**Kick-off: two-armed rehabilitation exoskeleton**

Rehabilitation hospitals want to train both arms of seated stroke patients at once and measure each movement. We will build them an upper limb exoskeleton station with its own seat, 15 a year. The works cost should stay under 60,000 dollars.

**Patients.** Adults up to 130 kg, with shoulder joints 470 to 600 mm above the seat and 380 to 480 mm apart. The arms must draw well clear for getting in.

**Movement.** The shoulder and elbow are driven at up to 150 degrees/s:
- abduction to 80 degrees
- flexion to 110
- upper-arm rotation 30 in and 50 out
- elbow bend to 120

Forearm rotation (75 degrees each way) and wrist bend (40 each way) need only follow the patient. All angles are recorded.

**Force.** Each hand gets 50 N lastingly and 100 N briefly, out to full reach. This includes holding up the patient's arm, but not the machine's own weight. No more than 10 kg may move with each arm, or patients will feel it.

**Place.** Indoors, wiped clean between patients, six hours a day, with one service visit a year. Parked with the leg rests down, it takes at most 2.5 x 1.4 m of floor. It weighs 160 kg and runs on 230 V and 1000 W. The therapist works behind the patient. The space in front stays free for the hospital's own screen.

**Fits.** Wheelchair leg rests on 22 mm tubes, and a mains cord with an IEC C13 connector.

**Safety.** IEC 60601-1 and IEC 80601-2-78 apply. The therapist can stop everything at once. The arms must stay up when stopped or without power.

**Making.** We assemble and test in-house. Our usual suppliers cover castings, machining, moulding, composites, sheet and tube work, printing, gears, upholstery, woodwork, electronics and coating.

## Design

**What 50 N at the hand asks of a shoulder**

I take 290 mm from shoulder to elbow, 243 mm on to the wrist, and a grip that slides from 42 to 132 mm beyond it. The furthest grip is then 665 mm from the shoulder, and 50 N there makes 33 Nm. I allow 3.2 kg of machine beyond the shoulder, centred about 0.31 m out, which adds 10 Nm. A shoulder axis therefore needs about 43 Nm lastingly, and 77 Nm for 100 N. The elbow needs 50 x 0.375 = 19 Nm, and some 3.5 Nm for the forearm's weight.

A motor at each joint would be simplest. But a gearmotor of this size weighs 3.6 kg, so four make over 14 kg, against the 10 kg that may move. One at the elbow alone would load the shoulder with another 10 Nm. So the motors stand still behind the patient, and ropes carry their torque. Sheathed cables would be easier to lead, but their friction changes with every bend and the patient would feel it. I run open ropes over rolling pulleys.

Eight equal 400 W motors keep the purchase and the spares simple. Each gives 0.77 x 32 x 0.8 = 19.7 Nm at a drum of 13 mm rope radius. Joint pulleys of 52, 30, 33 and 28 mm radius turn that into 79, 45, 50 and 42 Nm for abduction, rotation, flexion and elbow. I rate the axes at 45, 44, 45 and 28 Nm, with peaks of 70, 60, 65 and 45. Abduction is geared lowest: 400 / 0.77 = 519 rad/s, divided by 32 and by 4, is 232 degrees/s.

Forearm and wrist get sensors and no motors, which saves both money and weight at the far end.

**An upright axis inside the patient**

The abduction axis runs fore and aft through the shoulder, with its bearing behind the patient. The plate there is 13 mm thick, too thin for two spread bearings. One crossed roller bearing, 70 x 100 x 13, takes the tilting load, and the other joints' ropes pass through its shaft's 56 mm bore.

Upper-arm rotation needs an upright axis through the shoulder itself. A hinge above it would stand beside the head and in the way of a raised arm. A curved rail round the shoulder would have to be longer than its carriage and swing together, and the ropes would have to follow it. I choose two coupled parallelograms instead, with main links of 170 and 305 mm and a rod along each. The output plate then turns about the shoulder centre, where there is no metal.

The links are pairs of milled 7075 cheeks joined by a web. Link A's web is 16 mm thick because the arm's weight twists that link. The hinge pins are 17 mm, case-hardened and ground, since the needles run directly on them.

Flexion turns on a crossed roller bearing beside the shoulder, 50 x 66 x 8. Abduction's 70 Nm peak is two fifths of its 175 Nm tilting rating, but the ropes load it too, so it needs a test.

**Keeping ropes tight at every angle**

The flexion and elbow ropes cross all three main hinges. Their idlers have 18, 36 and 18 mm rope radius. As the linkage swings, the middle one gives back exactly what the outer two take, so the ropes keep their length.

The rope is 3 mm HMPE braid that breaks at 13 kN. Steel rope would want larger wheels than the 24 mm ones that fit here. Neither strand may go slack at peak torque. For flexion that takes 65 / (2 x 0.033) = 985 N, and I set 1070. The others are set to 700, 1040 and 870 N.

Abduction lengthens the three ropes that pass through its shaft, so each of these has a die spring on its tensioner. The abduction rope itself needs only a screwed slide.

The tightest strand bears about 2.5 kN, under a fifth of its strength. Where it turns right round the top idler of the last hinge, the bearing takes 2 x 2.5 = 5 kN. A single-row bearing is good for 4 kN, so that idler gets a double-row one for 6 kN.

**Arm, forearm and shells**

The upper arm sits 47 mm behind the line from shoulder to elbow, so that the forearm can fold past it. Rotation's peak twists it. An open channel would be soft, so a 3 mm lid closes it to a box of about 40 x 18 mm. The shear along the lid's edges is 60,000 / (2 x 40 x 18) = 42 N/mm, so the lid needs dowels as well as screws. The dowels' holes are reamed in lid and spine together, and the two stay a pair.

The forearm turns on an arc of 226 degrees. A full ring would mean threading a weak hand through it; this one is open. V rollers guide the carriage, and two needle cam followers take the hand's leverage.

Thirty arms a year don't pay for casting or moulding tools. The metal parts are milled, mostly in two set-ups, or turned, and a few flat ones are laser-cut. The arm covers are sintered nylon, painted, with their screw bosses built in. The large, shallow front cover of each motor housing suits vacuum-formed ABS. It needs 3 degrees of draft, and glued posts for its screws.

**The station round the arms**

The frame is welded from steel tube, mostly 60 x 30 x 2. Aluminium profile would be lighter, but it costs more and adds bolted joints. Each motor housing rides on its own ball-screw unit with 190 mm of travel. A bought column lifts the seat by 250 mm. Console and cabinet stand behind the backrest.

The motors have their drives built in, so one cable a side carries power, stop signals and data. The sensor cable follows the ropes and lies in three loose turns round the elbow.

Frame, cabinet, console and rail come first. Each motor housing is built on the bench, but for its front plate, and bolted to its carriage. Linkage, front plate, upper arm, forearm and wrist follow, then the ropes, and the linkage and housing covers go on last. Seat and backrest finish the station. At the joints the ropes hang on pins that pull out, so the yearly rope change leaves the joints together.

**What holds and what doesn't**

- **Ranges: met, each axis alone.** Abduction reaches 95 degrees (80 asked), flexion 125 (110), rotation 40 in and 60 out (30 and 50), elbow 135 (120), forearm 90 (75) and wrist 50 (40) each way. Two corners collide: rotation fully in with flexion fully back, and rotation fully in with abduction fully down. The controller must keep out of both, and keep the two arms from meeting. It must also lift the handles over the seat before it draws the arms in.
- **Speed: met for each axis alone.** The limit is set to 180 degrees/s. All eight axes at their rated torque and 150 degrees/s would take over 800 W, and the controller allows 500.
- **50 N: to be tested.** The elbow holds it, and so does flexion, by 2 Nm. Abduction also bears the linkage, which stands outboard of its axis, so its 2 Nm of margin is to be tested. With the arm abducted to 90 degrees and reaching forward, rotation carries the whole load. A rating of 40 Nm would leave (40 - 10) / 0.665 = 45 N there, so rotation is rated at 44 Nm, within its motor's 45: (44 - 10) / 0.665 = 51 N. That spares 1 Nm; this and flexion's 2 Nm must be tested with the elbow's catch fitted, since it adds weight, and with the motors hot under their cover.
- **100 N: missed at full reach.** The peaks of abduction, flexion and rotation leave 90, 83 and 75 N there. Holding 100 N would need over 1.2 kN of rope preload, and heavier idler bearings. The buyer must say whether this will do; 100 N holds out to (60 - 10) / 100 = 0.5 m.
- **Moving mass: about 8 kg an arm by estimate**, without the catches; to be weighed with them.
- **Total mass: missed.** I estimate 175 kg. The steel frame, at about 50 kg, is the price of the cost aim. The buyer must choose between that and a dearer aluminium frame.
- **Floor: met.** It takes 2.18 x 1.20 m of the 2.5 x 1.4 m allowed, over footplates, tray handle and link covers.
- **Patient fit: met for the shoulders.** Their centres stand 419 to 669 mm above the unloaded seat (470 to 600 asked) and 344 to 724 mm apart (380 to 480). The upper arm's length is fixed, so the elbow axis won't match everyone. The cuff floats by 25 mm; what force a longer or shorter arm still feels has to be worked out, and whether the upper arm must become adjustable.
- **Getting in: to be tried with large patients.** With the arms hanging and drawn apart, 2 x (362 - 99) = 526 mm stay free between the forearm covers, over a seat 480 mm wide. Abduction can swing them further out.
- **130 kg: the lift is met**, with about 1.4 kN on a 2 kN column. Sitting on the seat's front edge is to be tested.
- **Mains: met.** The supplies give 600 + 360 W and are bought as at least 90% efficient, so both at full output could take 960 / 0.9 = 1067 W. The controller therefore slows the axes so that the arm motors never draw over 500 W together: (500 + 360) / 0.9 = 956 W.
- **Leg rests and mains cord: met**, with 22.2 mm sockets and a C14 inlet.
- **Recording: met**, with a sensor on each of the six joints of an arm.
- **Space in front: met.** Parked, nothing stands ahead of the footplates; outstretched arms pass them by about 20 mm.
- **Wiping clean: missed for the cushions.** Fabric straps would have to be washed or changed after each patient, so harness and cuff straps are coated webbing with buckles. The cuffs' straps are glued to their shells, and the harness hangs on loops that are sewn round the backrest's tube. The cuffs' liners are closed-cell foam. But the cushions are covered in leather, and need coated fabric that stands the hospital's disinfectant.
- **Stopping: missed when a rope breaks, otherwise to be tested.** The button removes drive torque and the motor brakes close, as they do without power. They can't hold a joint whose rope has broken, and there is no second rope. The controller can only notice a stretching rope and stop. This is the main open point under both standards; leakage current, tipping and trapped fingers are still to be tested under them. Each driven joint needs a spring-closed catch that locks it when its rope breaks; its strength, its room among ropes and covers, and its weight within the 10 kg have to be worked out.
- **Yearly service at six hours a day: missed for some idler bearings, otherwise to be tested.** The ropes will wear first where abduction slants them, at the entry to its shaft. With flexion at its peak near the ends of other ranges, some single-row idler bearings slightly exceed 4 kN by estimate. They need the double-row bearing too, which is 3 mm wider. The middle hinge has room for only one, so the links must be made taller for a second. Which idlers need it, and the links' new height, have to be worked out.
- **Cost: not costed.** Equal motors, undriven wrists, a steel frame and parts without moulds serve it, but suppliers' prices must still be added up against the 60,000 dollars.

**Open points**

The model that follows has none of these changes yet.
- **Holding up its release:** joint catches, idler bearings, the upper arm's length, cushion covers, the cost, and the buyer's answers on force and frame.

design.py (build123d, millimetres) builds the pieces and their assembly, and ends with product, the parts list, where each made piece names the folder of its shop programs. Its other words: bodies: what moves as one, the first standing still; joins: how the copies of a body hold; joints: a tree, each at 0 in the pose drawn; stops: copies that meet at the end of a range; loops: pins that close a linkage; couples: gears, screws, belts and cables; springs: their two ends; cables: drawn only; order: each copy with the way it comes from, and how far; show: about six seconds of the product at work; carries: the load of its use; yearly: how many are made in a year; spec: the ratings, loads, sizes and flows of such a product; drives: what moves each axis; tools: tool points with their payload; tolerances: datums, sizes and fits that matter, by piece. Part 1 of 6:

FILE: design.py
"""Seated rehabilitation station with two tendon-driven arm exoskeletons. Millimetres and degrees."""
import functools
import math
from contextlib import contextmanager

from build123d import *


# ---- Frame
DECK, DECK_T = 130, 3
TUBE_W, TUBE_H, TUBE_WALL, TUBE_R = 30, 60, 2, 3
BASE_HALF, BASE_REAR, BASE_FRONT, NOSE_HALF = 315, 790, -497, 110
BASE_Z = DECK - DECK_T - TUBE_H / 2
SIDE_X = BASE_HALF - TUBE_W / 2
CORNER_Y = BASE_FRONT + BASE_HALF - NOSE_HALF
MITRE_SHIFT = TUBE_W / 2 * math.tan(math.radians(22.5))
CROSS_TUBES_Y, BEARER_X = (-260, 30, 380, 720), 30
FOOT_Y, NOSE_FOOT_X = -155, 60
NOSE_Y = BASE_FRONT + TUBE_W / 2
FEET = [(s * x, y) for s in (1, -1) for x, y in ((SIDE_X, FOOT_Y), (NOSE_FOOT_X, NOSE_Y))]
CASTORS = [(190, CROSS_TUBES_Y[1]), (255, CROSS_TUBES_Y[3])]
TOP_Z, LOWER_Z, POST_X, BRACE_RUN = 605, 490, 118, 432
STRUT_X, RAIL_BOLTS = 112, [(x, y) for x in (60, 255) for y in (15, 45)]
BEAM = 50
CONSOLE_Y, CONSOLE_END, TRAY_Z = 455, 1150, 923
TRAY_HALF, TRAY_Y, TRAY_RIM, SHEET = 315, (835, 1215), 20, 1.5
TRAY_SCREWS = [(x, y) for x in (-200, 200) for y in (960, 1030)]
TROUGH_HALF, TROUGH_Y, TROUGH_TOP, TROUGH_SCREWS = 100, (90, 370), 585, [(0, 150), (0, 310)]
STRAP_W, STRAP_T, TRAY_STRAP_T = 40, 8, 6

# ---- Cabinet
CABINET_HALF, CABINET_Y, CABINET_H, HOOD_FLANGE = 205, (205, 740), 248, 22
HOOD_SCREWS = [(s * (CABINET_HALF + 13), y) for s in (1, -1) for y in (255, 690)]
DIN_Y, DIN_HALF = (330, 490, 645), 190
DIN_SCREWS = [(x, y) for y in DIN_Y for x in (-170, 170)]
ARM_SOCKETS, SIGNAL_SOCKETS = [(60, 98), (0, 98)], [(60, 138), (0, 138), (68, 52), (-8, 52), (30, 52)]
INLET_AT, EARTH_AT, FAN_AT, CONSOLE_SOCKET_AT, INLET_SCREWS = (-140, 50), (-140, 125), (110, 150), (0, 205), [(-30, 0), (30, 0)]
HOOD_EARTH_AT, VIDEO_SOCKET_AT = (0, 715), (-45, 205)

# ---- Cross rail
RAIL_HALF, RAIL_MID, RAIL_W, RAIL_Z, RAIL_H = 345, 40, 90, 628, 52
RAIL_PLATE_T, SPACING_TRAVEL, CARRIAGE_X, CARRIAGE_L, CARRIAGE_TOP = 8, 190, 294, 94, 695  # the shoulder centres close from 724 to 344 apart
SCREW_Z, BELT_CENTRES, BELT_PULLEY_D, BELT_TAKE_UP = 658, 95, 30, (-5, 2)  # the motor slides in to take the belt, and out to tighten it
END_PLATE_T, BOX_L, BOX_Y, BOX_Z = 8, 47, (-10, 178), (628, 698)
END_SCREWS = [(RAIL_MID + y, z) for y in (-37, 37) for z in (640, 662)]
BOX_SCREWS, HOME_SWITCH_X = [(101, 689), (168, 638)], 290
SWITCH_SCREWS = [(HOME_SWITCH_X + s * 8.5, RAIL_Z + 7) for s in (-1, 1)]

# ---- Seat, leg rests and backrest
COLUMN_Y, COLUMN_TOP, LIFT_TRAVEL = -372, 335, 250
COLUMN_BOLTS = [(x, y) for x in (-65, 65) for y in (-66, 66)]
COLUMN_SCREWS = [(x, y) for x in (-35, 35) for y in (-55, 55)]
BLOCK_W, BLOCK_L, BLOCK_T = 180, 190, 30
SEAT_SCREWS = [(x, y) for x in (-75, 75) for y in (-70, 70)]
SEAT_Y, SEAT_H, SEAT_ROUND, BOARD_T, LEATHER = -405, 73, 52, 12, 1
SEAT_OUTLINE = [(135, -110, 105), (105, 95, 115), (0, -330, 552), (-105, 95, 115), (-135, -110, 105), (0, 656, 880)]
HANGER_T, HANGER_SCREWS = 10, [(-60, 352), (60, 352)]
CARRIER_Y, CARRIER_Z, CARRIER, CARRIER_HALF, LEG_X = -675, 295, 40, 187, 213
LEG_TOP, LEG_RAKE, LEG_PIVOT = (-777, 325), 11, (-742, 423)
BACK_FOOT, BACK_LEAN = (0, -122, 431), 5
HOOP_HALF, HOOP_H, HOOP_D, HOOP_WALL, HOOP_BEND = 115, 680, 20, 3, 45
BACK_HALF, BACK_ENDS, BACK_H, BACK_ROUND, BACK_SCREW_X, BACK_UPPER = 103, (4, 662), 60, 34, 60, 560
HARNESS_X, WEBBING_W, WEBBING_T = 30, 36, 1.5

# ---- Arm: u runs outward from the shoulder centre, y to the rear, z up
SHOULDER = (362, -235, 1107)
POSE = {"J1": -1, "J3": -2, "J4": 28}
RANGE = {"J1": (-15, 95), "J2": (-40, 60), "J3": (-20, 125), "J4": (0, 135), "J5": (-90, 90), "J6": (-50, 50)}  # J1 ends clear of the head at the closest spacing, the elbow before the two cuffs meet
OVERRUN = 1  # the hard stops of J1 to J4 lie so far beyond the range that the controller keeps
LINK_A, LINK_B, UPPER_ARM, WRIST, GRIP, GRIP_TRAVEL = 170, 305, 290, 243, 132, 90
ROPE, SPLICE, ANCHOR_PIN, ANCHOR_SLOT = 3, 4.2, 6, 7.2  # braid of creep-free HMPE that breaks at 13 kN; it is thicker behind the spliced eye on each end
DRUM_R, J1_R, J2_R, J3_R, J4_R, IDLER_R, MAIN_R = 13, 52, 30, 33, 28, 12, 18  # to the rope's middle
IDLER_PITCH, IDLER_PIN, END_FLOAT, MAIN_W, MAIN_PITCH = 6, 10, 0.2, 7, 7.5
DEEP_W, DEEP_LIP, DEEP_FLANK, WIDE_W = 8, 4.5, 22.5, 10  # the top idlers of H1 and H3
FAIRLEAD_W, FAIRLEAD_RIM, KEEPER, KEEPER_R = 10, 13.5, 3, 15.5  # wide V pulleys where a joint twists a rope, and the pin that keeps it on them
TIGHT, PRESS = 0.015, 0.01  # off a ball bearing's seat in aluminium, and off a reamed hole for a hardened pin
DOWEL_POSITION = 0.022  # the zone for the axis of a closely placed dowel hole
NEEDLE_TIGHT = 0.035  # off a needle bearing's seat in aluminium, which has no shoulder: P7
IDLER_TIGHT, MIDDLE_TIGHT = 0.035, 0.025  # off an idler's seat, which alone holds it against the side pull of its rope; the stiffer middle idler needs less
NIP = 0.1  # a crossed roller bearing's seat is so much shorter than its ring, so that the screws clamp the ring

# Motor housing, in (u, z) about J1; heights run forward from the front of the uprights
HOUSING_OUTLINE = [(3, -2, 70), (-130, -42, 30), (-133, -348, 27), (-55, -348, 27), (112, -262, -120), (25, -70, 50)]
MOTORS = {"J1": (-117, -54), "J3": (-54, -162), "J2": (-62, -247), "J4": (-72, -334)}
MAIN_PLATE, FRONT_PLATE, COVER_FACE, COVER_T = (-26, -13), (23, 31), 37, 2.5
BOSS_D, BOSS_TOP_D, BOSS_H = 44, 28, 6
MOTOR_COVER_OUTLINE, MOTOR_COVER_DEPTH = [(-117, -54, 42), (-117, -333, 42), (-71, -333, 42), (-56, -162, 42)], 300
MOTOR_D, MOTOR_PILOT, MOTOR_PCD, MOTOR_SHAFT, KEY = 62, 40, 52, 15, 5
PILLARS = [(56, -40), (-68, 12), (-108, -112), (-110, -343), (12, -150)]
COVER_POSTS = [(54, -85), (-142, -165), (-125, -352)]
MOTOR_COVER_STAYS = [(-125, -130), (-125, -285)]
TENSIONERS = {"J3": ((-87, -100), -2.5, -12, -48), "J2": ((-90, -202), 6, 2, -42), "J4": ((-135, -254), 6, -21, -30)}  # pulley pair, its height, the way to its spring and that of its slot
ROPE_SPRINGS = {"J3": ("red", 212, 64, 53.7), "J2": ("red", 272, 51, 43), "J4": ("red", 212, 64, 56.2)}  # ISO 10243: series, N/mm, free and fitted length
SPRING_SEATS = {"J3": 52, "J2": 22, "J4": 22}  # from the pulleys' pin; the spring of J3 stands beyond the ropes that cross its slide
SPRING_D, SPRING_BORE, SLOT_TRAVEL = 32, 16, 7  # the slots' ends stop the springs short of their greatest deflection
TENSION_AT, TENSION_TURN, TENSION_TRAVEL, TENSION_SCREWS, TENSION_T = (-78, -18.5), 41, 6, [(0, -26), (0, -42)], 9  # the pulley that tightens the rope of J1
FAN_CENTRE, FAN_TILT, FAN_HEIGHT, FAN_EAR_T, FAN_EAR_SCREW, FAN_SHIM = (-10, -11), -30, 9, 10, 11, 1
J1_BEARING, J1_SHOULDERS, J1_LIP, J1_BORE, J1_PCD = (70, 100, 13), (78, 92), 2, 56, 63
CLAMP_D, CLAMP_PCD, CLAMP_T, J1_STOP_R, J1_STOP_ANGLE = 122, 111, 6.5, 45.5, 220
J1_SCREW_ANGLES, J1_DOWEL_ANGLES = (60, 120, 240, 300), (0, 180)
FOOT_U, FOOT_W, FOOT_T, FOOT_BOLT_U, FOOT_BOLT_Z = CARRIAGE_X - SHOULDER[0], 80, 10, 26, -389
FOOT_SCREWS = [(x, y) for x in (-30, 30) for y in (40, 72)]
HUB_BOARD_AT, HUB_BOARD, HUB_BOARD_SCREWS = (-126, -205), (44, 64), [(x, y) for x in (-17, 17) for y in (-27, 27)]
SENSOR, SENSOR_SCREWS, PCB_T = (22, 14), [(-8, 0), (8, 0)], 1.6
ENCODER_SCREWS, ENCODER_CHIP, ENCODER_GAP, SCALE_W, SCALE_T = [(-8, 2), (8, 2)], -4, 1.4, 7, 1.5  # the gap from board to scale leaves 0.5 over the chip
SCALES = {"J1": (49.5, 295), "J2": (18.3, 270), "J3": (42.5, 0)}  # each shoulder joint's scale: its radius, and the angle at which it is read

# Shoulder linkage
LOWER_A, UPPER_A, LOWER_B, UPPER_B = (-25, -15), (49, 55), (-14, -6), (41, 47)  # the links' cheeks
HINGE_SEATS = {"H1": ((-25, -13), (43, 55)), "H2": ((-14, 2), (35, 47)), "H3": ((-20, -8), (41, 53))}  # each hinge's lower and upper needle bearing
NEEDLES = {12: ("HK1712", 23, 10.3), 16: ("NK17/16", 25, 15.3)}  # by length: number, outside, static kN
CRANK, CRANK_SKEW, CRANK_R, ROD_MID, ROD_T, ROD_B_T, ROD_W = 36, 10, 13, -30.5, 8, 14, 14
ROD_BALL, STUD_D, STUD_HEAD, STUD_SINK = (10, 19, 9, 6), 16, (19, 1.5), 2  # GE10C: bore, outside, and the widths of its rings
PIN, PIN_SLEEVE, HINGE_HUB_R, THRUST_WASHER, SHIM = 17, (17.1, 20), 17, (17.1, 26, 1), 0.8  # each hinge's shim is picked to leave END_FLOAT at most
IDLER_BORE, ROD_SEAT, DRUM_SEAT = 30, ROD_BALL[1] - TIGHT, 28 - TIGHT
WEB_FACE, WEB_T, A_WEB, B_WEB = 22, {"A": 16, "B": 8}, (48, 124), (-235, -79)
WEB_JOINTS = {"A": (6, (66, 106), (54, 118)), "B": (4, (-217, -157, -97), (-229, -85))}  # the size of a web's screws and dowels, and their places
B_POST, B_POST_SCREWS, B_POST_SINK = (18, 36, -74, -46), [(27, -52), (27, -68)], 6.5  # it takes the twist of rod A's crank to the upper cheek
A_BOSSES, B_BOSSES = [(48, 44), (108, 46)], [(44, -95), (43, -155), (44, -215)]
A_IDLERS, B_IDLERS, COUNTER_AT, COUNTER_Z = [(83, 44)], [(44, -95), (44, -210)], (22, -269), 25.5
STACK_MID, H1_STACK, H2_STACK, B_STACK, H3_STACK = 16.5, -1, 6.25, (0.5, 9.5, 25.5, 33.5), (-3.75, 7.25, 26.5, 35.5)
EAR_REACH, EAR_HALF, LOWER_EAR, UPPER_EAR_T, EAR_DOWEL, EAR_SCREW = 41, 29, (-44, -36), 5, 23, 5.5
BACK_PLATE_T, BACK_PLATE_HALF, YOKE_TOP, OUTPUT_TOP, HUB_COVER_SCREWS = 10, 38, 57, 54, (-5, -25)
WALL = 2  # printed covers
A_LID, B_LID, MID_HUB_R, B_HUB_R, BAND_BOTTOM = 59.5, 54, 52, 49, -47
J2_PCD, J2_ANCHOR_R = 42, 26

# Upper arm, in (y, z) about J3; heights are u
ARM_OUTLINE = [(0, 0, 34), (-20, -75, -40), (-20, -215, -40), (0, -UPPER_ARM, 36), (24, -235, 50), (24, -70, 50)]
ARM_FACES, ARM_SEAM, SPINE, SPINE_BACK, RIB_T = (87, 119), 104, (104, 110), 114, 2.5
SPINE_LID, LID_Z, LEDGE_W, LEDGES = (91.5, 94.5), (-246, -68), 8, {27: (-218, -74), 67: (-243, -69)}  # the lid is screwed and dowelled to two ledges, at these y and from and to these z
LID_SCREWS, LID_DOWELS = [(y, z) for y, (z0, z1) in LEDGES.items() for z in (z0 + 5, -176, -128, z1 - 5)], [(27, -90), (27, -202), (67, -87), (67, -222)]
DISC_R, DISC_U, CONE_TIP, CONE_TIP_R = 62, 127, 78, 23
J3_BEARING, J3_BEARING_U, J3_SHOULDERS, J3_BORE, J3_AXLE_PCD = (50, 66, 8), 107, (55, 61), 34, 42
J3_HUB, J3_FLANGE_R, J3_FLANGE_U, J3_PCD, J3_GROOVES, J3_ANCHOR_R = (110, 127.8), 46, 116, 76, (119.2, 124.7), 38.5
J3_TURN_U, J3_TURN_Z = 134, 36.5
TURN_U, TURN_TILT, TURN_LANE, TURN_FOOT_T, TURN_SCREWS = 94, 31, 5.5, 8, [(0, -51), (0, -60)]
ARM_GUIDES, GUIDE_FLOOR, J4_GROOVE = [(45, -75), (45, -225)], 106.5, 97.5
OUTER_SCREWS, INNER_SCREWS = [(y, z) for y in (52, 66) for z in (-112, -188)], [(58, -174), (36, -196)]
POST_Y, POST_Z, CUFF_ROD_Y, CUFF_TRAVEL = 47, (-168, -89), 20, 25
POST_SCREWS = [(y, z) for y in LEDGES for z in (-100, -157)]
CUFF_AT, CUFF_R, CUFF_H, LINER_T = (-14, -52, 0), 57, 68, 5  # from its swivel, with the cuff level; 104 inside the liner
SWIVEL_AT, SWIVEL_STOP_R, CUFF_TILTS, CUFF_SLIDER = (POST_Y, -141), 10, (-10, 35), (59.7, 68)  # empty, the cuff hangs on its stop
J4_AXLE_PCD, J4_ANCHOR_R, J4_CLOCK = 27, 23.5, 30
J4_HUB, J4_NECK_R, J4_PCD, ELBOW_WAY, COIL_R = (77, 103), 21.5, 35, 55, 23.4  # the sensor cable lies in loose turns round the neck

# Forearm, in (u, n, s) about the elbow: n runs toward the thumb, s toward the hand
LINK_U, CRANKED_U, LINK_T, LINK_HALF, LINK_RAMP, LINK_END = 69, 96, 8, 17, (48, 108), 160
SPAN_T, LINK_SPAN = 13, (23, 139)  # between its two screwed ends the link fills its cover
ARC_R, ARC_S, ARC_HALF, ARC_PAD_S = (66, 86), (145, 157), 113, 139
ARC_SCREWS = [(n, s) for n in (-12, 0, 12) for s in (143.5, 152.5)]
RING_R, RING_S, RING_SCREW_ANGLES, ROLLER_R, ROLLER_ANGLE = (68, 78), (180, 185), range(-108, 109, 36), 5.9, 13
TRACK_R, TRACK_ROLLER_R, TRACK_S, J5_STOP_R = (70, 76), 8, (157.6, 168.6), 80  # a second pair of rollers takes the hand's leverage
ARC_COVER_ANGLES, LINK_COVER_SCREWS = (-35, 35), {"inner": [(-8, 34), (8, 34), (0, 126)], "outer": [(n, s) for n in (-8, 8) for s in (119, 131)]}
CARRIAGE_S, CUFF_RODS, WRIST_ARM_N, WRIST_ARM_SCREWS = (190, 198), [(-20, -49), (20, -49)], (-83, -71), [(-7, -77), (7, -77)]
J5_SENSOR_R, J5_SENSOR_S, J6_SENSOR_AT, WRIST_COVER_SCREWS = 59, 149.5, (0, 21), [(0, 35), (0, -19)]
FOREARM_CUFF_R, FOREARM_CUFF_S = 42, (128, 213)
BRACKET_N, BRACKET_HALF, SLOT_X, J6_STOP_R, WRIST_PIN, WRIST_BEARING_D = (-69, -57), 21, 12, 17, 12, 24
SLIDER_T, SLIDER_PIN, GRIP_D, GRIP_L = 10, 12, 32, 125

CLEAR = {2.5: 2.9, 3: 3.4, 4: 4.5, 5: 5.5, 6: 6.6, 8: 9, 12: 13}
CREAM, BLACK, GREY = "#e9e2d0 paint", "#1c1c1e plastic", "#45464a plastic"
ALU, HARD_ALU, STEEL, STAINLESS = "aluminium 6061-T6", "aluminium 7075-T6", "mild steel S235", "stainless steel 303"
STRONG_STEEL, TOUGH_STEEL, HARD_STEEL = "structural steel S355", "alloy steel 42CrMo4", "bearing steel 100Cr6"
CASE_STEEL = "case-hardening steel 16MnCr5"


# ---------------------------------------------------------------- Sketches and features

def polar(r, angle, about=(0, 0)):
    return about[0] + r * math.cos(math.radians(angle)), about[1] + r * math.sin(math.radians(angle))


def about(centre, points):
    return [(centre[0] + x, centre[1] + y) for x, y in points]


def flat(points, place):
    return [tuple((place * Pos(*c)).position)[:2] for c in points]


def circle_of(pcd, angles, about=(0, 0)):
    return [polar(pcd / 2, a, about) for a in angles]


def tangent(a, b):
    """The angle of the outward normal of the tangent from circle a to circle b, each (x, y, r); r < 0 bends the other way."""
    return math.degrees(math.atan2(b[1] - a[1], b[0] - a[0]) - math.acos((a[2] - b[2]) / math.dist(a[:2], b[:2])))


def sweep_of(r, start, end):
    return (end - start) % 360 if r > 0 else -((start - end) % 360)


def wrap(circles, inset=0):
    """An outline of tangents and arcs that runs anticlockwise round circles (x, y, r)."""
    normals = [tangent(a, b) for a, b in zip(circles, circles[1:] + circles[:1])]
    edges = []
    for k, (c, after) in enumerate(zip(circles, circles[1:] + circles[:1])):
        start, turn = normals[k - 1], sweep_of(c[2], normals[k - 1], normals[k])
        if c[2] != inset:
            edges.append(Edge.make_three_point_arc(*(polar(c[2] - inset, start + turn * t, c) for t in (0, 0.5, 1))))
        edges.append(Edge.make_line(polar(c[2] - inset, normals[k], c), polar(after[2] - inset, normals[k], after)))
    return Face(Wire(edges))


def ribbon(circles, t):
    """A strip of thickness t that lies on circles (x, y, r), from the first to the last."""
    normals, edges = [tangent(a, b) for a, b in zip(circles, circles[1:])], []
    for lift in (0, t):
        for k, (c, after) in enumerate(zip(circles, circles[1:])):
            if k:
                turn = sweep_of(c[2], normals[k - 1], normals[k])
                edges.append(Edge.make_three_point_arc(*(polar(c[2] + lift, normals[k - 1] + turn * f, c) for f in (0, 0.5, 1))))
            edges.append(Edge.make_line(polar(c[2] + lift, normals[k], c), polar(after[2] + lift, normals[k], after)))
    for c, n in ((circles[0], normals[0]), (circles[-1], normals[-1])):
        edges.append(Edge.make_line(polar(c[2], n, c), polar(c[2] + t, n, c)))
    return Face(Wire.combine(edges)[0])


def outline(corners):
    """A polygon through corners (x, y) or (x, y, fillet radius)."""
    with BuildSketch() as s:
        Polygon(*(c[:2] for c in corners), align=None)
        for c in corners:
            if len(c) > 2:
                fillet(s.vertices().sort_by_distance((c[0], c[1], 0))[0], c[2])
    return s.sketch


def oblong(x0, x1, y0, y1, r=0):
    with BuildSketch() as s:
        with Locations(((x0 + x1) / 2, (y0 + y1) / 2)):
            RectangleRounded(abs(x1 - x0), abs(y1 - y0), r) if r else Rectangle(abs(x1 - x0), abs(y1 - y0))
    return s.sketch


def discs(points, d):
    with BuildSketch() as s:
        with Locations(*points):
            Circle(d / 2)
    return s.sketch


def slot(a, b, width):
    return wrap([(*a, width / 2), (*b, width / 2)])


def sector(r0, r1, start, end, about=(0, 0)):
    """A piece of a ring, anticlockwise from start to end."""
    arcs = [Edge.make_three_point_arc(*(polar(r, a, about) for a in (start, (start + end) / 2, end))) for r in (r0, r1)]
    return Face(Wire.combine(arcs + [Edge.make_line(polar(r0, a, about), polar(r1, a, about)) for a in (start, end)])[0])


def stop_track(r, start, end, pin, width, about=(0, 0)):
    """An arc slot whose ends a pin meets at the angles start and end."""
    short = math.degrees((width - pin) / 2 / r)
    with BuildSketch() as s:
        add(sector(r - width / 2, r + width / 2, start + short, end - short, about))
        add(discs([polar(r, a, about) for a in (start + short, end - short)], width))
    return s.sketch


def hexagon(flats):
    return outline([polar(flats / math.sqrt(3), a) for a in range(0, 360, 60)])


def pad(sketch, z0, z1, on=Plane.XY, mode=Mode.ADD):
    return extrude([on.offset(z0) * f for f in sketch.faces()], amount=z1 - z0, dir=on.z_dir, mode=mode)


def pocket(sketch, z0, z1, on=Plane.XY):
    pad(sketch, z0, z1, on, Mode.SUBTRACT)


def holes(points, d, z0, z1, on=Plane.XY):
    pocket(discs(points, d), z0, z1, on)


def turned(profile, on=Plane.XY, at=(0, 0), mode=Mode.ADD, start=0, arc=360):
    """Revolves a profile of (r, z) or (r, z, chamfer) about the normal of a plane."""
    points = []
    for before, p, after in zip(profile[-1:] + profile[:-1], profile, profile[1:] + profile[:1]):
        points += [tuple(p[i] + (q[i] - p[i]) * p[2] / math.dist(p[:2], q[:2]) for i in (0, 1)) for q in (before, after)] if len(p) > 2 else [p]
    spun(outline(points), on, at, mode, start, arc)


def spun(sketch, on=Plane.XY, at=(0, 0), mode=Mode.ADD, start=0, arc=360):
    place = on.location * Pos(*at) * Rot(0, 0, start)
    revolve([place * Plane.XZ.location * f for f in sketch.faces()], Axis(place.position, on.z_dir), arc, mode=mode)


def seat(at, d, z0, z1, on=Plane.XY, lead=(True, True), c=0.4):
    """A bore for a bearing, pin or pilot, with a lead-in at its mouths."""
    r = d / 2
    turned([(0, z0), *([(r + c, z0), (r, z0 + c)] if lead[0] else [(r, z0)]), *([(r, z1 - c), (r + c, z1)] if lead[1] else [(r, z1)]), (0, z1)], on, at, Mode.SUBTRACT)


def dowel_holes(points, d, mouth, floor, on=Plane.XY):
    """Blind reamed holes, with the drill's point."""
    for at in points:
        turned([(0, mouth), (d / 2, mouth), (d / 2, floor), (0, floor + math.copysign(0.3 * d, floor - mouth))], on, at, Mode.SUBTRACT)


def soft_edged(sketch, z0, z1, r, ends=(1,)):
    """A slab whose top (1) or bottom (0) edges are rounded."""
    with BuildPart() as p:
        pad(sketch, z0, z1)
        for end in ends:
            fillet(p.faces().sort_by(Axis.Z)[-end].edges(), r)
    return p.part


def bent(points, radius, d, wall=0):
    """A round tube or rod bent through points."""
    with BuildPart() as p:
        with BuildLine() as path:
            FilletPolyline(*points, radius=radius)
        with BuildSketch(Plane(points[0], z_dir=Vector(points[1]) - Vector(points[0]))):
            Circle(d / 2)
            if wall:
                Circle(d / 2 - wall, mode=Mode.SUBTRACT)
        sweep(path=path.line)
    return p.part


ALONG_X, ALONG_Y = Plane.YZ, Plane((0, 0, 0), x_dir=(1, 0, 0), z_dir=(0, 1, 0))  # sketches (y, z) and (x, -z)
FORWARD = Plane.XZ  # sketches (x, z), heights toward -y


# ---------------------------------------------------------------- The list of pieces

PIECES, MAKERS, SYMMETRY, RIGHT_HAND = {}, {}, {}, {}


def listed(name, entry, flip):
    """flip: the plane about which the piece is symmetric, as (axis, place), so that both sides can share it."""
    def enter(make):
        PIECES[name], MAKERS[name], SYMMETRY[name] = entry, functools.cache(make), flip
        return MAKERS[name]
    return enter


def made(name, material, finish, flip=("x", 0), **more):
    return listed(name, {"folder": name.lower().replace(" ", "_"), "material": material, "finish": finish, **more}, flip)


def bought(name, sold_as, finish=None, grams=None, flip=("x", 0), **more):
    return listed(name, {"bought": sold_as, **({"finish": finish} if finish else {}), **({"grams": grams} if grams else {}), **more}, flip)


def mirrored(left, name=None, axis="x"):
    """The right-hand piece to a left-hand one."""
    def make():
        with BuildPart() as p:
            add(MAKERS[left]())
            mirror(about=Plane.YZ if axis == "x" else Plane.XZ, mode=Mode.REPLACE)
        return p.part
    name, entry = name or left.replace("Left", "Right"), dict(PIECES[left])
    RIGHT_HAND[left] = name
    if "folder" in entry:
        entry["folder"] = name.lower().replace(" ", "_")
    else:
        entry["bought"] = entry["bought"].replace("left", "right")
    return listed(name, entry, (axis, 0))(make)


def thread(d, start, end, male=False):
    return {"male": male, "d": d, "pitch": {3: 0.5, 4: 0.7, 5: 0.8, 6: 1, 8: 1.25, 12: 1.75, 16: 1.5, 25: 1.5}[d], "from": list(start), "to": list(end)}


# ---------------------------------------------------------------- Standard parts

HEADS = {"ISO4762": {2.5: (4.5, 2.5), 3: (5.5, 3), 4: (7, 4), 5: (8.5, 5), 6: (10, 6), 8: (13, 8)},
         "ISO7380": {2.5: (4.7, 1.4), 3: (5.7, 1.65), 4: (7.6, 2.2), 5: (9.5, 2.75), 6: (10.5, 3.3), 8: (14, 4.4)},
         "TAPPING": {2.2: (4.2, 1.83), 4.2: (8, 3.49)}}
CAP, BUTTON, TAPPING = HEADS


def make_screw(kind, d, length):
    r, (head, high) = d / 2, HEADS[kind][d]
    tip = [(0, -length), (0.15 * d, -length), (r, 0.8 * d - length)] if kind == TAPPING else [(0, -length), (r, -length, min(0.12 * d, 0.6))]
    crown = [(head / 2, high, high / 10)] if kind == CAP else [(head / 2, 0.15 * high), (0.45 * head, 0.4 * high), (0.36 * head, 0.75 * high), (0.22 * head, high)]
    with BuildPart() as p:
        turned([*tip, (r, 0), (head / 2, 0), *crown, (0, high)])
        pocket(hexagon(d * (0.8 if kind == CAP else 0.6)), 0.45 * high, high)
    return p.part


def make_ring(bore, outside, high, z0=0):
    with BuildPart() as p:
        pad(discs([(0, 0)], outside), z0, z0 + high)
        if bore:
            holes([(0, 0)], bore, z0, z0 + high)
    return p.part


def make_nut(d, flats, high):
    with BuildPart() as p:
        pad(hexagon(flats), 0, high)
        holes([(0, 0)], d, 0, high)
    return p.part


def make_lock_nut(d, flats, high, collar):
    with BuildPart() as p:
        add(make_nut(d, flats, high))
        turned([(d / 2, high), (flats / 2 - 0.4, high), (flats / 2 - 0.4, collar, 0.9), (d / 2, collar)])
    return p.part


def make_dowel(d, length):
    with BuildPart() as p:
        turned([(0, 0), (d / 2, 0, d / 10), (d / 2, length, d / 10), (0, length)])
    return p.part


def make_clip(groove, outside, t, gap):
    with BuildPart() as p:
        pad(discs([(0, 0)], outside), 0, t)
        holes([(0, 0)], groove, 0, t)
        pocket(oblong(0, outside, -gap / 2, gap / 2), 0, t)
    return p.part


def make_shoulder_screw(d, length, m, thread_length, head, high):
    with BuildPart() as p:
        turned([(0, -length - thread_length), (m / 2, -length - thread_length, 0.4), (m / 2, -length), (d / 2, -length), (d / 2, 0), (head / 2, 0), (head / 2, high, 0.3), (0, high)])
        pocket(hexagon(m * 0.6), high - 2, high)
    return p.part


def make_grommet(hole, wall):
    r, lip, bore = hole / 2, 0.55 * hole, hole / 2 - 3
    with BuildPart() as p:
        turned([(bore, -2, 0.5), (lip, -2, 0.7), (lip, 0), (r, 0), (r, wall), (lip, wall), (lip, wall + 2, 0.7), (bore, wall + 2, 0.5)])
    return p.part


def stock(name, sold_as, make, *sizes, **more):
    """Lists a standard part at its first use."""
    if name not in PIECES:
        bought(name, sold_as, **more)(lambda: make(*sizes))
    return name


def screw(kind, d, length):
    size = f"{'' if kind == TAPPING else 'M'}{d:g}x{length:g}"
    return stock(f"{ {CAP: 'Cap', BUTTON: 'Button', TAPPING: 'Tapping'}[kind]} screw {size}", f"{kind} {size}", make_screw, kind, d, length)


def nut(d):
    return stock(f"Nut M{d}", f"ISO4032 M{d}", make_nut, d, *{3: (5.5, 2.4), 4: (7, 3.2), 5: (8, 4.7), 6: (10, 5.2), 8: (13, 6.8), 12: (18, 10.8)}[d])


def lock_nut(d):
    return stock(f"Lock nut M{d}", f"ISO7040 M{d}", make_lock_nut, d, *{8: (13, 6.8, 9.2)}[d])


WELD_NUTS = {5: (10, 4, 7, 0.55), 12: (19, 10, 14.8, 1.4)}  # DIN 929: flats, height, and the spigot's diameter and height


def make_weld_nut(d, flats, high, spigot, proud):
    with BuildPart() as p:
        add(make_nut(d, flats, high))
        add(make_ring(d, spigot - 0.04, proud, -proud))
    return p.part


def weld_nut(d):
    return stock(f"Weld nut M{d}", f"hexagon weld nut DIN 929 M{d}", make_weld_nut, d, *WELD_NUTS[d], finish=CREAM, material=STEEL, threads=[thread(d, (0, 0, 0), (0, 0, WELD_NUTS[d][1]))])


def ring_terminal(d):
    return stock(f"Earth terminal M{d}", f"ring terminal M{d} with toothed washer, for the earth wire", make_ring, d + 0.3, d + 5, 1, finish="brass", material="brass C260")


def washer(d):
    return stock(f"Washer M{d}", f"ISO7089 M{d}", make_ring, *{6: (6.4, 12, 1.6)}[d])


def panel_nut(d):
    return stock(f"Panel nut M{d}", f"slotted round nut M{d}x1.5", make_ring, d, d + 5, 4, finish="chrome", material="brass C360", threads=[thread(d, (0, 0, 0), (0, 0, 4))])


def dowel(d, length):
    return stock(f"Dowel {d}x{length:g}", f"ISO2338 {d}x{length:g}", make_dowel, d, length)


def hard_pin(d, length):
    return stock(f"Hardened pin {d}x{length:g}", f"hardened dowel pin ISO 8734 {d} m6 x {length:g}", make_dowel, d + 0.012, length, finish="steel", material=HARD_STEEL)


def pull_pin(length):
    """A rope's eyes hang on it, and it can be drawn out by its thread."""
    return stock(f"Pull-out pin {ANCHOR_PIN}x{length}", f"hardened dowel pin with internal thread ISO 8735 {ANCHOR_PIN} m6 x {length}", make_dowel, ANCHOR_PIN + 0.012, length, finish="steel", material=HARD_STEEL)


def keeper(length):
    return stock(f"Keeper {KEEPER}x{length:g}", f"ground steel rod {KEEPER} m6 x {length:g}", make_dowel, KEEPER + 0.012, length, finish="steel", material="steel C45")


def spacer(bore, outside, high, steel=False):
    size, shim = f"{bore:g}x{outside:g}x{high:g}", high <= 2.5
    metal, material = ("steel", "steel C45") if steel or shim else ("aluminium", ALU)
    return stock(f"{'Shim' if shim else 'Spacer'} {size}", f"{metal} spacer {'ring' if shim else 'sleeve'} {size}", make_ring, bore, outside, high, finish=metal, material=material)


def grommet(hole, wall):
    return stock(f"Grommet {hole}", f"rubber cable grommet for a {hole} hole in {wall:g} sheet", make_grommet, hole, wall, finish="black rubber", material="rubber EPDM")


def e_clip(groove):
    return stock(f"E-clip {groove}", f"DIN6799 {groove}", make_clip, groove, *{8: (16, 1, 6.5), 9: (18.5, 1.1, 7.6)}[groove])


def circlip(shaft):
    groove, outside, t = {17: (16.2, 21, 1)}[shaft]
    return stock(f"Circlip {shaft}", f"circlip DIN 471 {shaft}x{t:g}", make_clip, groove, outside, t, 3, finish="blackened steel", material="spring steel", flexible=True)


def shoulder_screw(d, length, thread_length=6):
    m, head = {8: (6, 12), 10: (8, 14)}[d]
    return stock(f"Shoulder screw {d}x{length:g}", f"hardened low-head shoulder screw {d}x{length:g}, M{m}x{thread_length}", make_shoulder_screw, d, length, m, thread_length, head, 2.5,
                 finish="steel", material=TOUGH_STEEL, threads=[thread(m, (0, 0, -length), (0, 0, -length - thread_length), True)])


def set_screw(d, length):
    return stock(f"Set screw M{d}x{length}", f"ISO4026 M{d}x{length}", make_ring, 0, d, length, -length)


def make_scale(r, sweep):
    with BuildPart() as p:
        pad(stop_track(r, -sweep / 2, sweep / 2, SCALE_W, SCALE_W), 0, SCALE_T)
    return p.part


def scale_sweep(axis):
    return RANGE[axis][1] - RANGE[axis][0] + round(math.degrees(10 / SCALES[axis][0]))


def nonius_scale(axis):
    r = SCALES[axis][0]
    sold_as = f"self-adhesive magnetic scale {SCALE_W} x {SCALE_T}, nonius tracks of 64 and 63 pairs of 1.5 mm poles, an arc of {scale_sweep(axis)} degrees at radius {r}"
    return stock(f"{axis} scale", sold_as, make_scale, r, scale_sweep(axis), finish=GREY, grams=round(r * scale_sweep(axis) / 1000, 1), flip=("y", 0))


def magnet_ring(bore, outside, high):
    return stock(f"Magnet ring {bore}", f"bonded NdFeB magnet ring {bore}x{outside}x{high:g}, magnetised across", make_ring, bore + 0.06, outside, high, finish=GREY, grams=round((outside ** 2 - bore ** 2) * high * 0.0045, 1))


BEARINGS = {"6902": (15, 19.2, 28, 7, None), "6903": (17, 22, 30, 7, 4), "3903": (17, 22, 30, WIDE_W, 6)}  # bore, split, outside, width; static kN with a full complement of balls; the 3903 has two rows


def bearing(number):
    """Both rings of a ball bearing."""
    bore, split, outside, width, rating = BEARINGS[number]
    sold_as, more = (f"full-complement ball bearing {number} {bore}x{outside}x{width}, C3 play, static {rating} kN", {"finish": "steel", "material": HARD_STEEL}) if rating else (f"BEARING {number}", {})
    return (stock(f"Bearing {number} outer", sold_as, make_ring, split + 0.1, outside, width, **more), stock(f"Bearing {number} inner", sold_as, make_ring, bore, split, width, **more))


def needle_bearing(length):
    """It runs straight on a hardened and ground pin."""
    number, outside, rating = NEEDLES[length]
    return stock(f"Needle bearing {number.replace('/', 'x')}", f"needle roller bearing {number} {PIN}x{outside}x{length}, static {rating} kN", make_ring, PIN + 0.03, outside, length, finish="steel", grams=11 if length == 12 else 25, material=HARD_STEEL)


stock("Thrust washer", "PTFE-lined steel thrust washer 17x26x1", make_ring, *THRUST_WASHER, finish="steel", grams=2)


def make_flanged_ring(bore, outside, width):
    r = outside / 2
    with BuildPart() as p:
        turned([(bore / 2, 1.5 - width), (r, 1.5 - width, 0.3), (r, 0), (r + 1.25, 0), (r + 1.25, 1.5), (bore / 2, 1.5)])
    return p.part


def flanged_bearing(name, sold_as, bore, split, outside, width, grams):
    """Its origin is under the flange; the inner ring stands out 0.5 on each side."""
    return (stock(f"{name} outer", sold_as, make_flanged_ring, split + 0.1, outside, width, finish="steel", grams=grams[0], material=HARD_STEEL),
            stock(f"{name} inner", sold_as, make_ring, bore, split, width + 1, 1 - width, finish="steel", grams=grams[1], material=HARD_STEEL))


WRIST_RINGS = flanged_bearing("Wrist bearing", "flanged ball bearing F6901-2Z 12x24x6, extended inner ring", WRIST_PIN, 16, WRIST_BEARING_D, 6, (8, 4))


def crossed_rollers(name, sold_as, bore, outside, width, grams):
    split = (bore + outside) / 2
    return (stock(f"{name} outer", sold_as, make_ring, split + 0.1, outside, width, finish="steel", grams=grams[0], material=HARD_STEEL),
            stock(f"{name} inner", sold_as, make_ring, bore, split, width, finish="steel", grams=grams[1], material=HARD_STEEL))


J1_RINGS = crossed_rollers("J1 bearing", "crossed roller bearing CRBH 7013 70x100x13, one-piece rings", *J1_BEARING, (180, 150))
J3_RINGS = crossed_rollers("J3 bearing", "crossed roller bearing CRBS 508 50x66x8, static 6.2 kN and 175 Nm", *J3_BEARING, (46, 38))
ROD_BEARING, BALL_R = "spherical plain bearing GE10C 10x19x9, maintenance-free, static 21.6 kN", 8

@bought("Rod bearing outer", ROD_BEARING, "steel", 5, material=HARD_STEEL)
def make_rod_bearing_outer():
    _, outside, _, width = ROD_BALL
    with BuildPart() as p:
        pad(discs([(0, 0)], outside), -width / 2, width / 2)
        Sphere(BALL_R + 0.04, mode=Mode.SUBTRACT)
    return p.part


@bought("Rod bearing inner", ROD_BEARING, "steel", 7, material=HARD_STEEL)
def make_rod_bearing_inner():
    bore, outside, width, _ = ROD_BALL
    with BuildPart() as p:
        add(make_ring(bore, outside, width, -width / 2))
        Sphere(BALL_R, mode=Mode.INTERSECT)
    return p.part


def vee(rim, r, flank):
    """A V groove in the outside of a turned profile, whose root and flanks all touch a rope that runs at the radius r."""
    root, half = r - ROPE / 2, ROPE / 2 * math.tan(math.radians(45 - flank / 2))
    mouth = half + (rim - root) * math.tan(math.radians(flank))
    return [(rim, -round(mouth, 1)), (root, -round(half, 1)), (root, round(half, 1)), (rim, round(mouth, 1))]


def make_rope_pulley(bore, width, rim, flank):
    r, half = bore / 2 + 0.05, width / 2 - END_FLOAT
    with BuildPart() as p:
        turned([(r, -half), (rim, -half), *vee(rim, IDLER_R, flank), (rim, half), (r, half)])
    return p.part


# A rope that leaves at a slant climbs the V's flank; it stays below the lip up to 17 degrees on the narrow wheels, and 27 on the fairleads.
# Each wheel turns on its own hub, which is wider than it, but is listed with the body that carries it
for name, bore, width, rim, flank, grams in (("Rope pulley", IDLER_PIN, IDLER_PITCH, 13, 35, (11, 2.5)), ("Turn pulley", 6, IDLER_PITCH, 13, 35, (12, 1.6)), ("Fairlead", IDLER_PIN, FAIRLEAD_W, FAIRLEAD_RIM, 52.5, (21, 4))):
    sold_as = f"V-groove pulley {2 * rim:g}x{width}, {2 * flank:g} degrees, on full-complement needles, with inner ring and thrust faces, bore {bore}"
    stock(name, sold_as, make_rope_pulley, bore + 3, width, rim, flank, finish="steel", grams=grams[0])
    stock(f"{name} hub", sold_as, make_ring, bore + 0.03, bore + 3, width, -width / 2, finish="steel", grams=grams[1])


# ---------------------------------------------------------------- Welded frame

def box_tube(length, w, h, start=0, end=0):
    """A rectangular tube along x from 0, with its ends mitred about z."""
    a, b, reach = math.tan(math.radians(start)) * w, math.tan(math.radians(end)) * w, w + 1
    with BuildPart() as p:
        pad(oblong(-w / 2, w / 2, -h / 2, h / 2, TUBE_R), -reach, length + reach, ALONG_X)
        pocket(oblong(TUBE_WALL - w / 2, w / 2 - TUBE_WALL, TUBE_WALL - h / 2, h / 2 - TUBE_WALL, TUBE_R - TUBE_WALL), -reach, length + reach, ALONG_X)
        pad(outline([(-a, -w), (length - b, -w), (length + b, w), (a, w)]), -h, h, mode=Mode.INTERSECT)
    return p.part


SIDE_START = CORNER_Y + MITRE_SHIFT
NOSE_END = NOSE_HALF - MITRE_SHIFT
INSIDE = 2 * BASE_HALF - 2 * TUBE_W
CONSOLE_LOW, CONSOLE_HIGH = LOWER_Z - TUBE_W / 2 + BEAM / 2, TRAY_Z - TRAY_STRAP_T - BEAM / 2
HANGER_Y = COLUMN_Y - BLOCK_L / 2
TUBES = {  # length on the axis, width, height, mitres
    "Side tube": (BASE_REAR - TUBE_W / 2 - SIDE_START, TUBE_W, TUBE_H, 22.5, -45),
    "Corner tube": ((SIDE_X - NOSE_END) * math.sqrt(2), TUBE_W, TUBE_H, 22.5, -22.5),
    "Nose tube": (2 * NOSE_END, TUBE_W, TUBE_H, 22.5, -22.5),
    "Rear tube": (2 * SIDE_X, TUBE_W, TUBE_H, 45, -45),
    "Cross tube": (INSIDE, TUBE_W, TUBE_H, 0, 0),
    "Bearer": (CROSS_TUBES_Y[0] - NOSE_Y - TUBE_W, TUBE_W, TUBE_H, 0, 0),
    "Upright": (TOP_Z - DECK, TUBE_W, TUBE_H, 0, -45),
    "Top member": (2 * SIDE_X, TUBE_W, TUBE_H, 45, -45),
    "Lower member": (INSIDE, TUBE_W, TUBE_H, 0, 0),
    "Short post": (TOP_Z - LOWER_Z - TUBE_W, TUBE_W, TUBE_H, 0, 0),
    "Console root": (TOP_Z - LOWER_Z - TUBE_W, BEAM, BEAM, 0, 0),
    "Brace": (BRACE_RUN * math.sqrt(2), TUBE_H, TUBE_W, 45, -45),
    "Console beam": (CONSOLE_Y - TUBE_H, BEAM, BEAM, 0, -45),
    "Console post": (CONSOLE_HIGH - CONSOLE_LOW, BEAM, BEAM, 45, 45),
    "Console arm": (CONSOLE_END - CONSOLE_Y, BEAM, BEAM, 45, 0),
    "Carrier beam": (HANGER_Y - HANGER_T - CARRIER_Y - CARRIER / 2, BEAM, CARRIER, 0, 0),
    "Carrier tube": (2 * CARRIER_HALF, CARRIER, CARRIER, 0, 0)}


def frame_tube(name, upright=(), across=()):
    """One of the tubes, drilled through along z and along y: rows of (places, diameter)."""
    with BuildPart() as p:
        add(box_tube(*TUBES[name]))
        for places, d in upright:
            holes(places, d, -TUBE_H, TUBE_H)
        for places, d in across:
            holes(places, d, -TUBE_H, TUBE_H, FORWARD)
    return p.part


SLEEVE, NUT_SEAT = {6: 10, 8: 12}, 15


def crush_sleeve(d, length):  # welded into a tube where a bolt passes through it
    return stock(f"Crush sleeve M{d}x{length}", f"steel tube sleeve {d + 0.5}x{SLEEVE[d]}x{length}", make_ring, d + 0.5, SLEEVE[d] - 0.1, length, finish=CREAM, material=STEEL)


def welded(name, flip=("z", 0)):
    return made(name, STEEL, CREAM, flip)


@welded("Side tube")
def make_side_tube():
    return frame_tube("Side tube", [([(FOOT_Y - SIDE_START, 0)], NUT_SEAT)])


@welded("Corner tube")
def make_corner_tube():
    return frame_tube("Corner tube")


@welded("Nose tube")
def make_nose_tube():
    return frame_tube("Nose tube", [([(NOSE_END + s * NOSE_FOOT_X, 0) for s in (-1, 1)], NUT_SEAT)])


@welded("Rear tube")
def make_rear_tube():
    return frame_tube("Rear tube")


@welded("Cross tube")
def make_cross_tube():
    return frame_tube("Cross tube", [([(INSIDE / 2 + s * x, 0) for x, _ in CASTORS for s in (-1, 1)], NUT_SEAT)])


@welded("Bearer")
def make_bearer():
    return frame_tube("Bearer")


@welded("Upright")
def make_upright():
    return frame_tube("Upright")


@welded("Top member")
def make_top_member():
    return frame_tube("Top member", [([(SIDE_X + s * STRUT_X, 0) for s in (-1, 1)], SLEEVE[8])], [([(SIDE_X + s * x, y - TUBE_H / 2) for x, y in RAIL_BOLTS for s in (-1, 1)], SLEEVE[6])])


@welded("Lower member")
def make_lower_member():
    return frame_tube("Lower member", [([(INSIDE / 2 + s * STRUT_X, 0) for s in (-1, 1)], SLEEVE[8])])


@welded("Short post")
def make_short_post():
    return frame_tube("Short post")


@welded("Brace")
def make_brace():
    return frame_tube("Brace")


@welded("Console root")
def make_console_root():  # it takes the top of the console beam, and shares its moment between both members
    return frame_tube("Console root")


@welded("Console beam")
def make_console_beam():
    return frame_tube("Console beam", across=[([(y - TUBE_H, 0) for _, y in TROUGH_SCREWS], SLEEVE[8])])


@welded("Console post")
def make_console_post():
    return frame_tube("Console post")


@welded("Console arm")
def make_console_arm():
    return frame_tube("Console arm")


@welded("Tray strap")
def make_tray_strap():
    x = TRAY_SCREWS[-1][0]
    with BuildPart() as p:
        pad(oblong(-x - 30, x + 30, -STRAP_W / 2, STRAP_W / 2, 5), 0, TRAY_STRAP_T)
        holes([(-x, 0), (x, 0)], 6, 0, TRAY_STRAP_T)
    return p.part


DECK_CABLE_HOLES, DECK_GROMMET, TRAY_GROMMET = [(92, COLUMN_Y + 20), (75, 170)], 16, 30


@welded("Deck")
def make_deck():
    with BuildPart() as p:
        side = [(NOSE_HALF, BASE_FRONT, 3), (BASE_HALF, CORNER_Y, 3), (BASE_HALF, BASE_REAR, 3)]
        pad(outline(side + [(-x, y, r) for x, y, r in side[::-1]]), 0, DECK_T)
        holes(FEET, CLEAR[12], 0, DECK_T)
        holes([(x, COLUMN_Y + y) for x, y in COLUMN_BOLTS], CLEAR[8], 0, DECK_T)
        holes(HOOD_SCREWS + DIN_SCREWS, WELD_NUTS[5][2], 0, DECK_T)
        holes(DECK_CABLE_HOLES, DECK_GROMMET, 0, DECK_T)
    return p.part


@bought("Levelling foot", "swivel levelling foot 55 x M12", "chrome", 230, threads=[thread(12, (0, 0, 30), (0, 0, DECK + 5), True)])
def make_levelling_foot():
    with BuildPart() as p:
        spun(outline([(0, 0), (27.5, 0, 1), (27.5, 7, 4), (10, 19), (7, 19), (7, 30), (6, 30), (6, DECK + 5, 1), (0, DECK + 5)]))
        pocket(hexagon(6), DECK - 2, DECK + 5)
    return p.part


CASTOR, WHEEL_D, WHEEL_TRAIL, CASTOR_H = "swivel castor 44 with M12 stem, 100 kg", 44, 22, BASE_Z - TUBE_H / 2 - 10


@bought("Castor fork", CASTOR, "zinc steel", 110, ("y", 0), threads=[thread(12, (0, 0, CASTOR_H), (0, 0, CASTOR_H + 18), True)])
def make_castor_fork():
    with BuildPart() as p:
        turned([(0, 46), (19, 46), (19, CASTOR_H, 3), (6, CASTOR_H), (6, CASTOR_H + 18, 0.6), (0, CASTOR_H + 18)])
        for y in (-14, 11):
            pad(wrap([(WHEEL_TRAIL, WHEEL_D / 2, 8), (9, 46, 3), (-8, 46, 3)]), y, y + 3, FORWARD)
        pad(discs([(WHEEL_TRAIL, WHEEL_D / 2)], 8), -14, 14, FORWARD)
    return p.part


@bought("Castor wheel", CASTOR, "dark grey rubber", 40, ("y", 0))
def make_castor_wheel():
    with BuildPart() as p:
        turned([(4.05, -10), (WHEEL_D / 2, -10, 2), (WHEEL_D / 2, 10, 2), (4.05, 10)], FORWARD, (WHEEL_TRAIL, WHEEL_D / 2))
    return p.part


@bought("Cable duct", "self-adhesive aluminium cable duct 12 x 10", "aluminium", 45)
def make_cable_duct():
    with BuildPart() as p:
        pad(oblong(-6, 6, -10, 0, 1.5), 0, TOP_Z - DECK - 30)
        pocket(oblong(-5, 5, -9, -1, 0.5), 0, TOP_Z - DECK - 30)
    return p.part


# ---------------------------------------------------------------- Sheet metal: cabinet, trough and tray

def channel(x0, x1, high, t=SHEET):
    """The section of a U, bent at an inside radius of one thickness."""
    return outline([(x0, high), (x0, 0, 2 * t), (x1, 0, 2 * t), (x1, high), (x1 - t, high), (x1 - t, t, t), (x0 + t, t, t), (x0 + t, high)])


def pan(half, y0, y1, high):
    """A floor with four flanges and open, relieved corners."""
    gap = 3 * SHEET
    with BuildPart() as p:
        pad(channel(y0, y1, high), gap - half, half - gap, ALONG_X)
        pad(channel(-half, half, high), gap - y1, -y0 - gap, FORWARD)
    return p.part


VENTS = [((x, z), (x + 62, z)) for x in (-150, -70, 8, 88) for z in range(162, 226, 12)] + [((x0, z), (x1, z)) for x0, x1 in ((-175, -40), (100, 175)) for z in range(28, 128, 12)]


@made("Cabinet chassis", "steel DC01", "#38383a paint")
def make_cabinet_chassis():
    half, (y0, y1) = CABINET_HALF - SHEET - 0.5, CABINET_Y
    with BuildPart() as p:
        pad(channel(y0, y1, CABINET_H - 2 * SHEET - 0.5), -half, half, ALONG_X)
        holes(DIN_SCREWS, CLEAR[5], 0, SHEET)
        pocket(Sketch([slot(a, b, 5) for a, b in VENTS]), -y0 - SHEET, -y0, FORWARD)
        holes(ARM_SOCKETS, 25, -y0 - SHEET, -y0, FORWARD)
        holes(SIGNAL_SOCKETS, 16, -y0 - SHEET, -y0, FORWARD)
        pocket(oblong(INLET_AT[0] - 24, INLET_AT[0] + 24, INLET_AT[1] - 14, INLET_AT[1] + 14, 2), -y1, SHEET - y1, FORWARD)
        pocket(Sketch([slot((FAN_AT[0] - 25, FAN_AT[1] + z), (FAN_AT[0] + 25, FAN_AT[1] + z), 6) for z in range(-27, 28, 9)]), -y1, SHEET - y1, FORWARD)
        holes([EARTH_AT, *circle_of(101, (45, 135, 225, 315), FAN_AT)], CLEAR[4], -y1, SHEET - y1, FORWARD)
        holes(about(INLET_AT, INLET_SCREWS), CLEAR[3], -y1, SHEET - y1, FORWARD)
        holes([CONSOLE_SOCKET_AT, VIDEO_SOCKET_AT], 25, -y1, SHEET - y1, FORWARD)
    return p.part


@made("Cabinet hood", "steel DC01", CREAM)
def make_cabinet_hood():
    x, t, foot = CABINET_HALF, SHEET, CABINET_HALF + HOOD_FLANGE
    outer, inner = [(foot, t), (x, t, t), (x, CABINET_H, 2 * t)], [(x - t, CABINET_H - t, t), (x - t, 0, 2 * t), (foot, 0)]
    other = lambda side: [(-c[0], *c[1:]) for c in side[::-1]]
    with BuildPart() as p:
        pad(outline(outer + other(outer) + other(inner) + inner), -CABINET_Y[1], -CABINET_Y[0], FORWARD)
        holes(HOOD_SCREWS, CLEAR[5], 0, t)
        holes([HOOD_EARTH_AT], CLEAR[4], CABINET_H - t, CABINET_H)
    return p.part


@made("Cable trough", "aluminium 5052-H32", CREAM)
def make_cable_trough():
    with BuildPart() as p:
        add(pan(TROUGH_HALF, *TROUGH_Y, TROUGH_TOP - CONSOLE_LOW - BEAM / 2))
        holes(TROUGH_SCREWS, CLEAR[8], 0, SHEET)
        holes([(-60, 150), (60, 150)], 24, 0, SHEET)
        holes([(-30, 42), (30, 42)], 8, -TROUGH_Y[1], SHEET - TROUGH_Y[1], FORWARD)
    return p.part


STAND_SCREWS, STOP_BOX_SCREWS, HANDLE_X, TRAY_CABLE_HOLE = [(-55, 915), (55, 915)], [(125, 888), (260, 888)], 150, (-125, 870)


@made("Tray", "aluminium 5052-H32", CREAM)
def make_tray():
    with BuildPart() as p:
        add(pan(TRAY_HALF, *TRAY_Y, TRAY_RIM))
        holes(TRAY_SCREWS, CLEAR[6], 0, SHEET)
        holes(STAND_SCREWS + STOP_BOX_SCREWS, CLEAR[5], 0, SHEET)
        holes([TRAY_CABLE_HOLE], TRAY_GROMMET, 0, SHEET)
        holes([(s * HANDLE_X, 12) for s in (-1, 1)], CLEAR[5], -TRAY_Y[1], SHEET - TRAY_Y[1], FORWARD)
    return p.part


@bought("Tray handle", "bow handle 300, M5", CREAM, 120, threads=[thread(5, (s * HANDLE_X, 0, 0), (s * HANDLE_X, 12, 0)) for s in (-1, 1)])
def make_tray_handle():
    with BuildPart() as p:
        add(bent([(-HANDLE_X, 0, 0), (-HANDLE_X, 55, 0), (HANDLE_X, 55, 0), (HANDLE_X, 0, 0)], 25, 14))
        holes([(s * HANDLE_X, 0) for s in (-1, 1)], 5, 0, 12, ALONG_Y)
    return p.part


# ---------------------------------------------------------------- Bought electrics, all inside the cabinet

@bought("DIN rail", "top-hat rail EN 60715 35 x 7.5", "zinc steel", 130)
def make_din_rail():
    with BuildPart() as p:
        side = [(13.5, 0), (13.5, 6.5), (17.5, 6.5), (17.5, 7.5), (12.5, 7.5), (12.5, 1)]
        pad(outline(side + [(-y, z) for y, z in side[::-1]]), -DIN_HALF, DIN_HALF, ALONG_X)
        holes([(x, 0) for x, _ in DIN_SCREWS[:2]], CLEAR[5], 0, 1)
    return p.part


def make_din_unit(w, length, high):
    with BuildPart() as p:
        pad(oblong(-w / 2, w / 2, -length / 2, length / 2, 2), 7.5, high)
        for s in (-1, 1):  # two catches for a 35 mm DIN rail, and the terminal strips
            pocket(oblong(-10, 10, s * 16, s * 21), 7.5, 22)
            pad(outline([(s * y, z) for y, z in ((17.5, 22), (17.5, 6.5), (16.9, 6.5), (17.5, 4), (18.7, 4), (18.7, 22))]), -8, 8, ALONG_X)
            pocket(oblong(3 - w / 2, w / 2 - 3, s * (length / 2 - 16), s * (length / 2 - 6)), high - 8, high)
    return p.part


DIN_UNITS = {  # as sold; width, length, height; grams; rail; places along it
    "Breakers 48 V": ("two-channel electronic circuit breaker 48 V, 16 A each", (45, 100, 115), 200, 0, [-90]),
    "Breakers 24 V": ("eight-channel electronic circuit breaker 24 V, each set from 1 to 10 A", (45, 100, 115), 200, 0, [90]),
    "Supply 48 V": ("medical power supply 100-230 V to 48 V 600 W, 900 W peak, at least 90% efficient at 230 V", (110, 125, 150), 2200, 1, [-130]),
    "Supply 24 V": ("medical power supply 100-230 V to 24 V 360 W, at least 90% efficient at 230 V", (60, 125, 120), 1100, 1, [-35]),
    "Safety relay": ("two-channel safety relay 24 V with watchdog input", (45, 100, 115), 300, 1, [30]),
    "Actuator driver": ("three-channel DC motor driver 24 V 6 A with RS-485 and enable input", (70, 100, 70), 250, 1, [100]),
    "Shunt regulator": ("shunt regulator 48 V 50 W, 500 W peak, for what the motors feed back", (40, 100, 90), 300, 1, [160]),
    "Controller": ("real-time controller 24 V 20 W with two EtherCAT and three RS-485 ports", (110, 100, 90), 700, 2, [-125]),
    "Computer": ("fanless graphics computer 24 V 65 W", (200, 120, 85), 2000, 2, [55])}
for unit, (sold_as, sizes, grams, _, _) in DIN_UNITS.items():
    stock(unit, sold_as, make_din_unit, *sizes, finish="#8b8e93 paint", grams=grams)


def make_socket(d, length):
    with BuildPart() as p:
        turned([(0, -14), (d / 2, -14), (d / 2, 0), (d / 2 + 3, 0), (d / 2 + 3, 4), (d / 2, 4), (d / 2, 8), (d / 2 + 1.5, 8), (d / 2 + 1.5, length - 12, 1), (d / 2 - 2, length - 12), (d / 2 - 3, length), (0, length)])
    return p.part


def socket(name, sold_as, d, length, finish, grams):
    stock(name, sold_as, make_socket, d, length, finish=finish, grams=grams, threads=[thread(d, (0, 0, 0), (0, 0, -14), True)])


socket("Hybrid connector", "keyed hybrid panel socket M25 with plug: 3 contacts of 20 A, 8 of 5 A and 4 screened for data", 25, 40, "chrome", 90)
socket("Video connector", "HDMI feed-through panel socket M25 with locking plug", 25, 40, BLACK, 35)
socket("Signal connector", "keyed panel socket M16 with plug, 6 A", 16, 30, BLACK, 25)


INLET, C14_FACE = "IEC C14 inlet 230 V 10 A with switch, two fuses, medical filter and locking cord set", [(-20, -8), (4, -8), (4, 3), (-1, 8), (-15, 8), (-20, 3)]


@bought("Mains inlet", INLET, BLACK, 110)
def make_mains_inlet():
    with BuildPart() as p:
        pad(oblong(-24, 24, -14, 14, 2), -30, 0)
        pad(oblong(-35, 35, -17, 17, 3), 0, 3)
        holes(INLET_SCREWS, CLEAR[3], 0, 3)
        pocket(outline(C14_FACE), -14, 3)  # IEC 60320 C14
        pad(oblong(10, 20, -9, 9, 1), 3, 6)
    return p.part
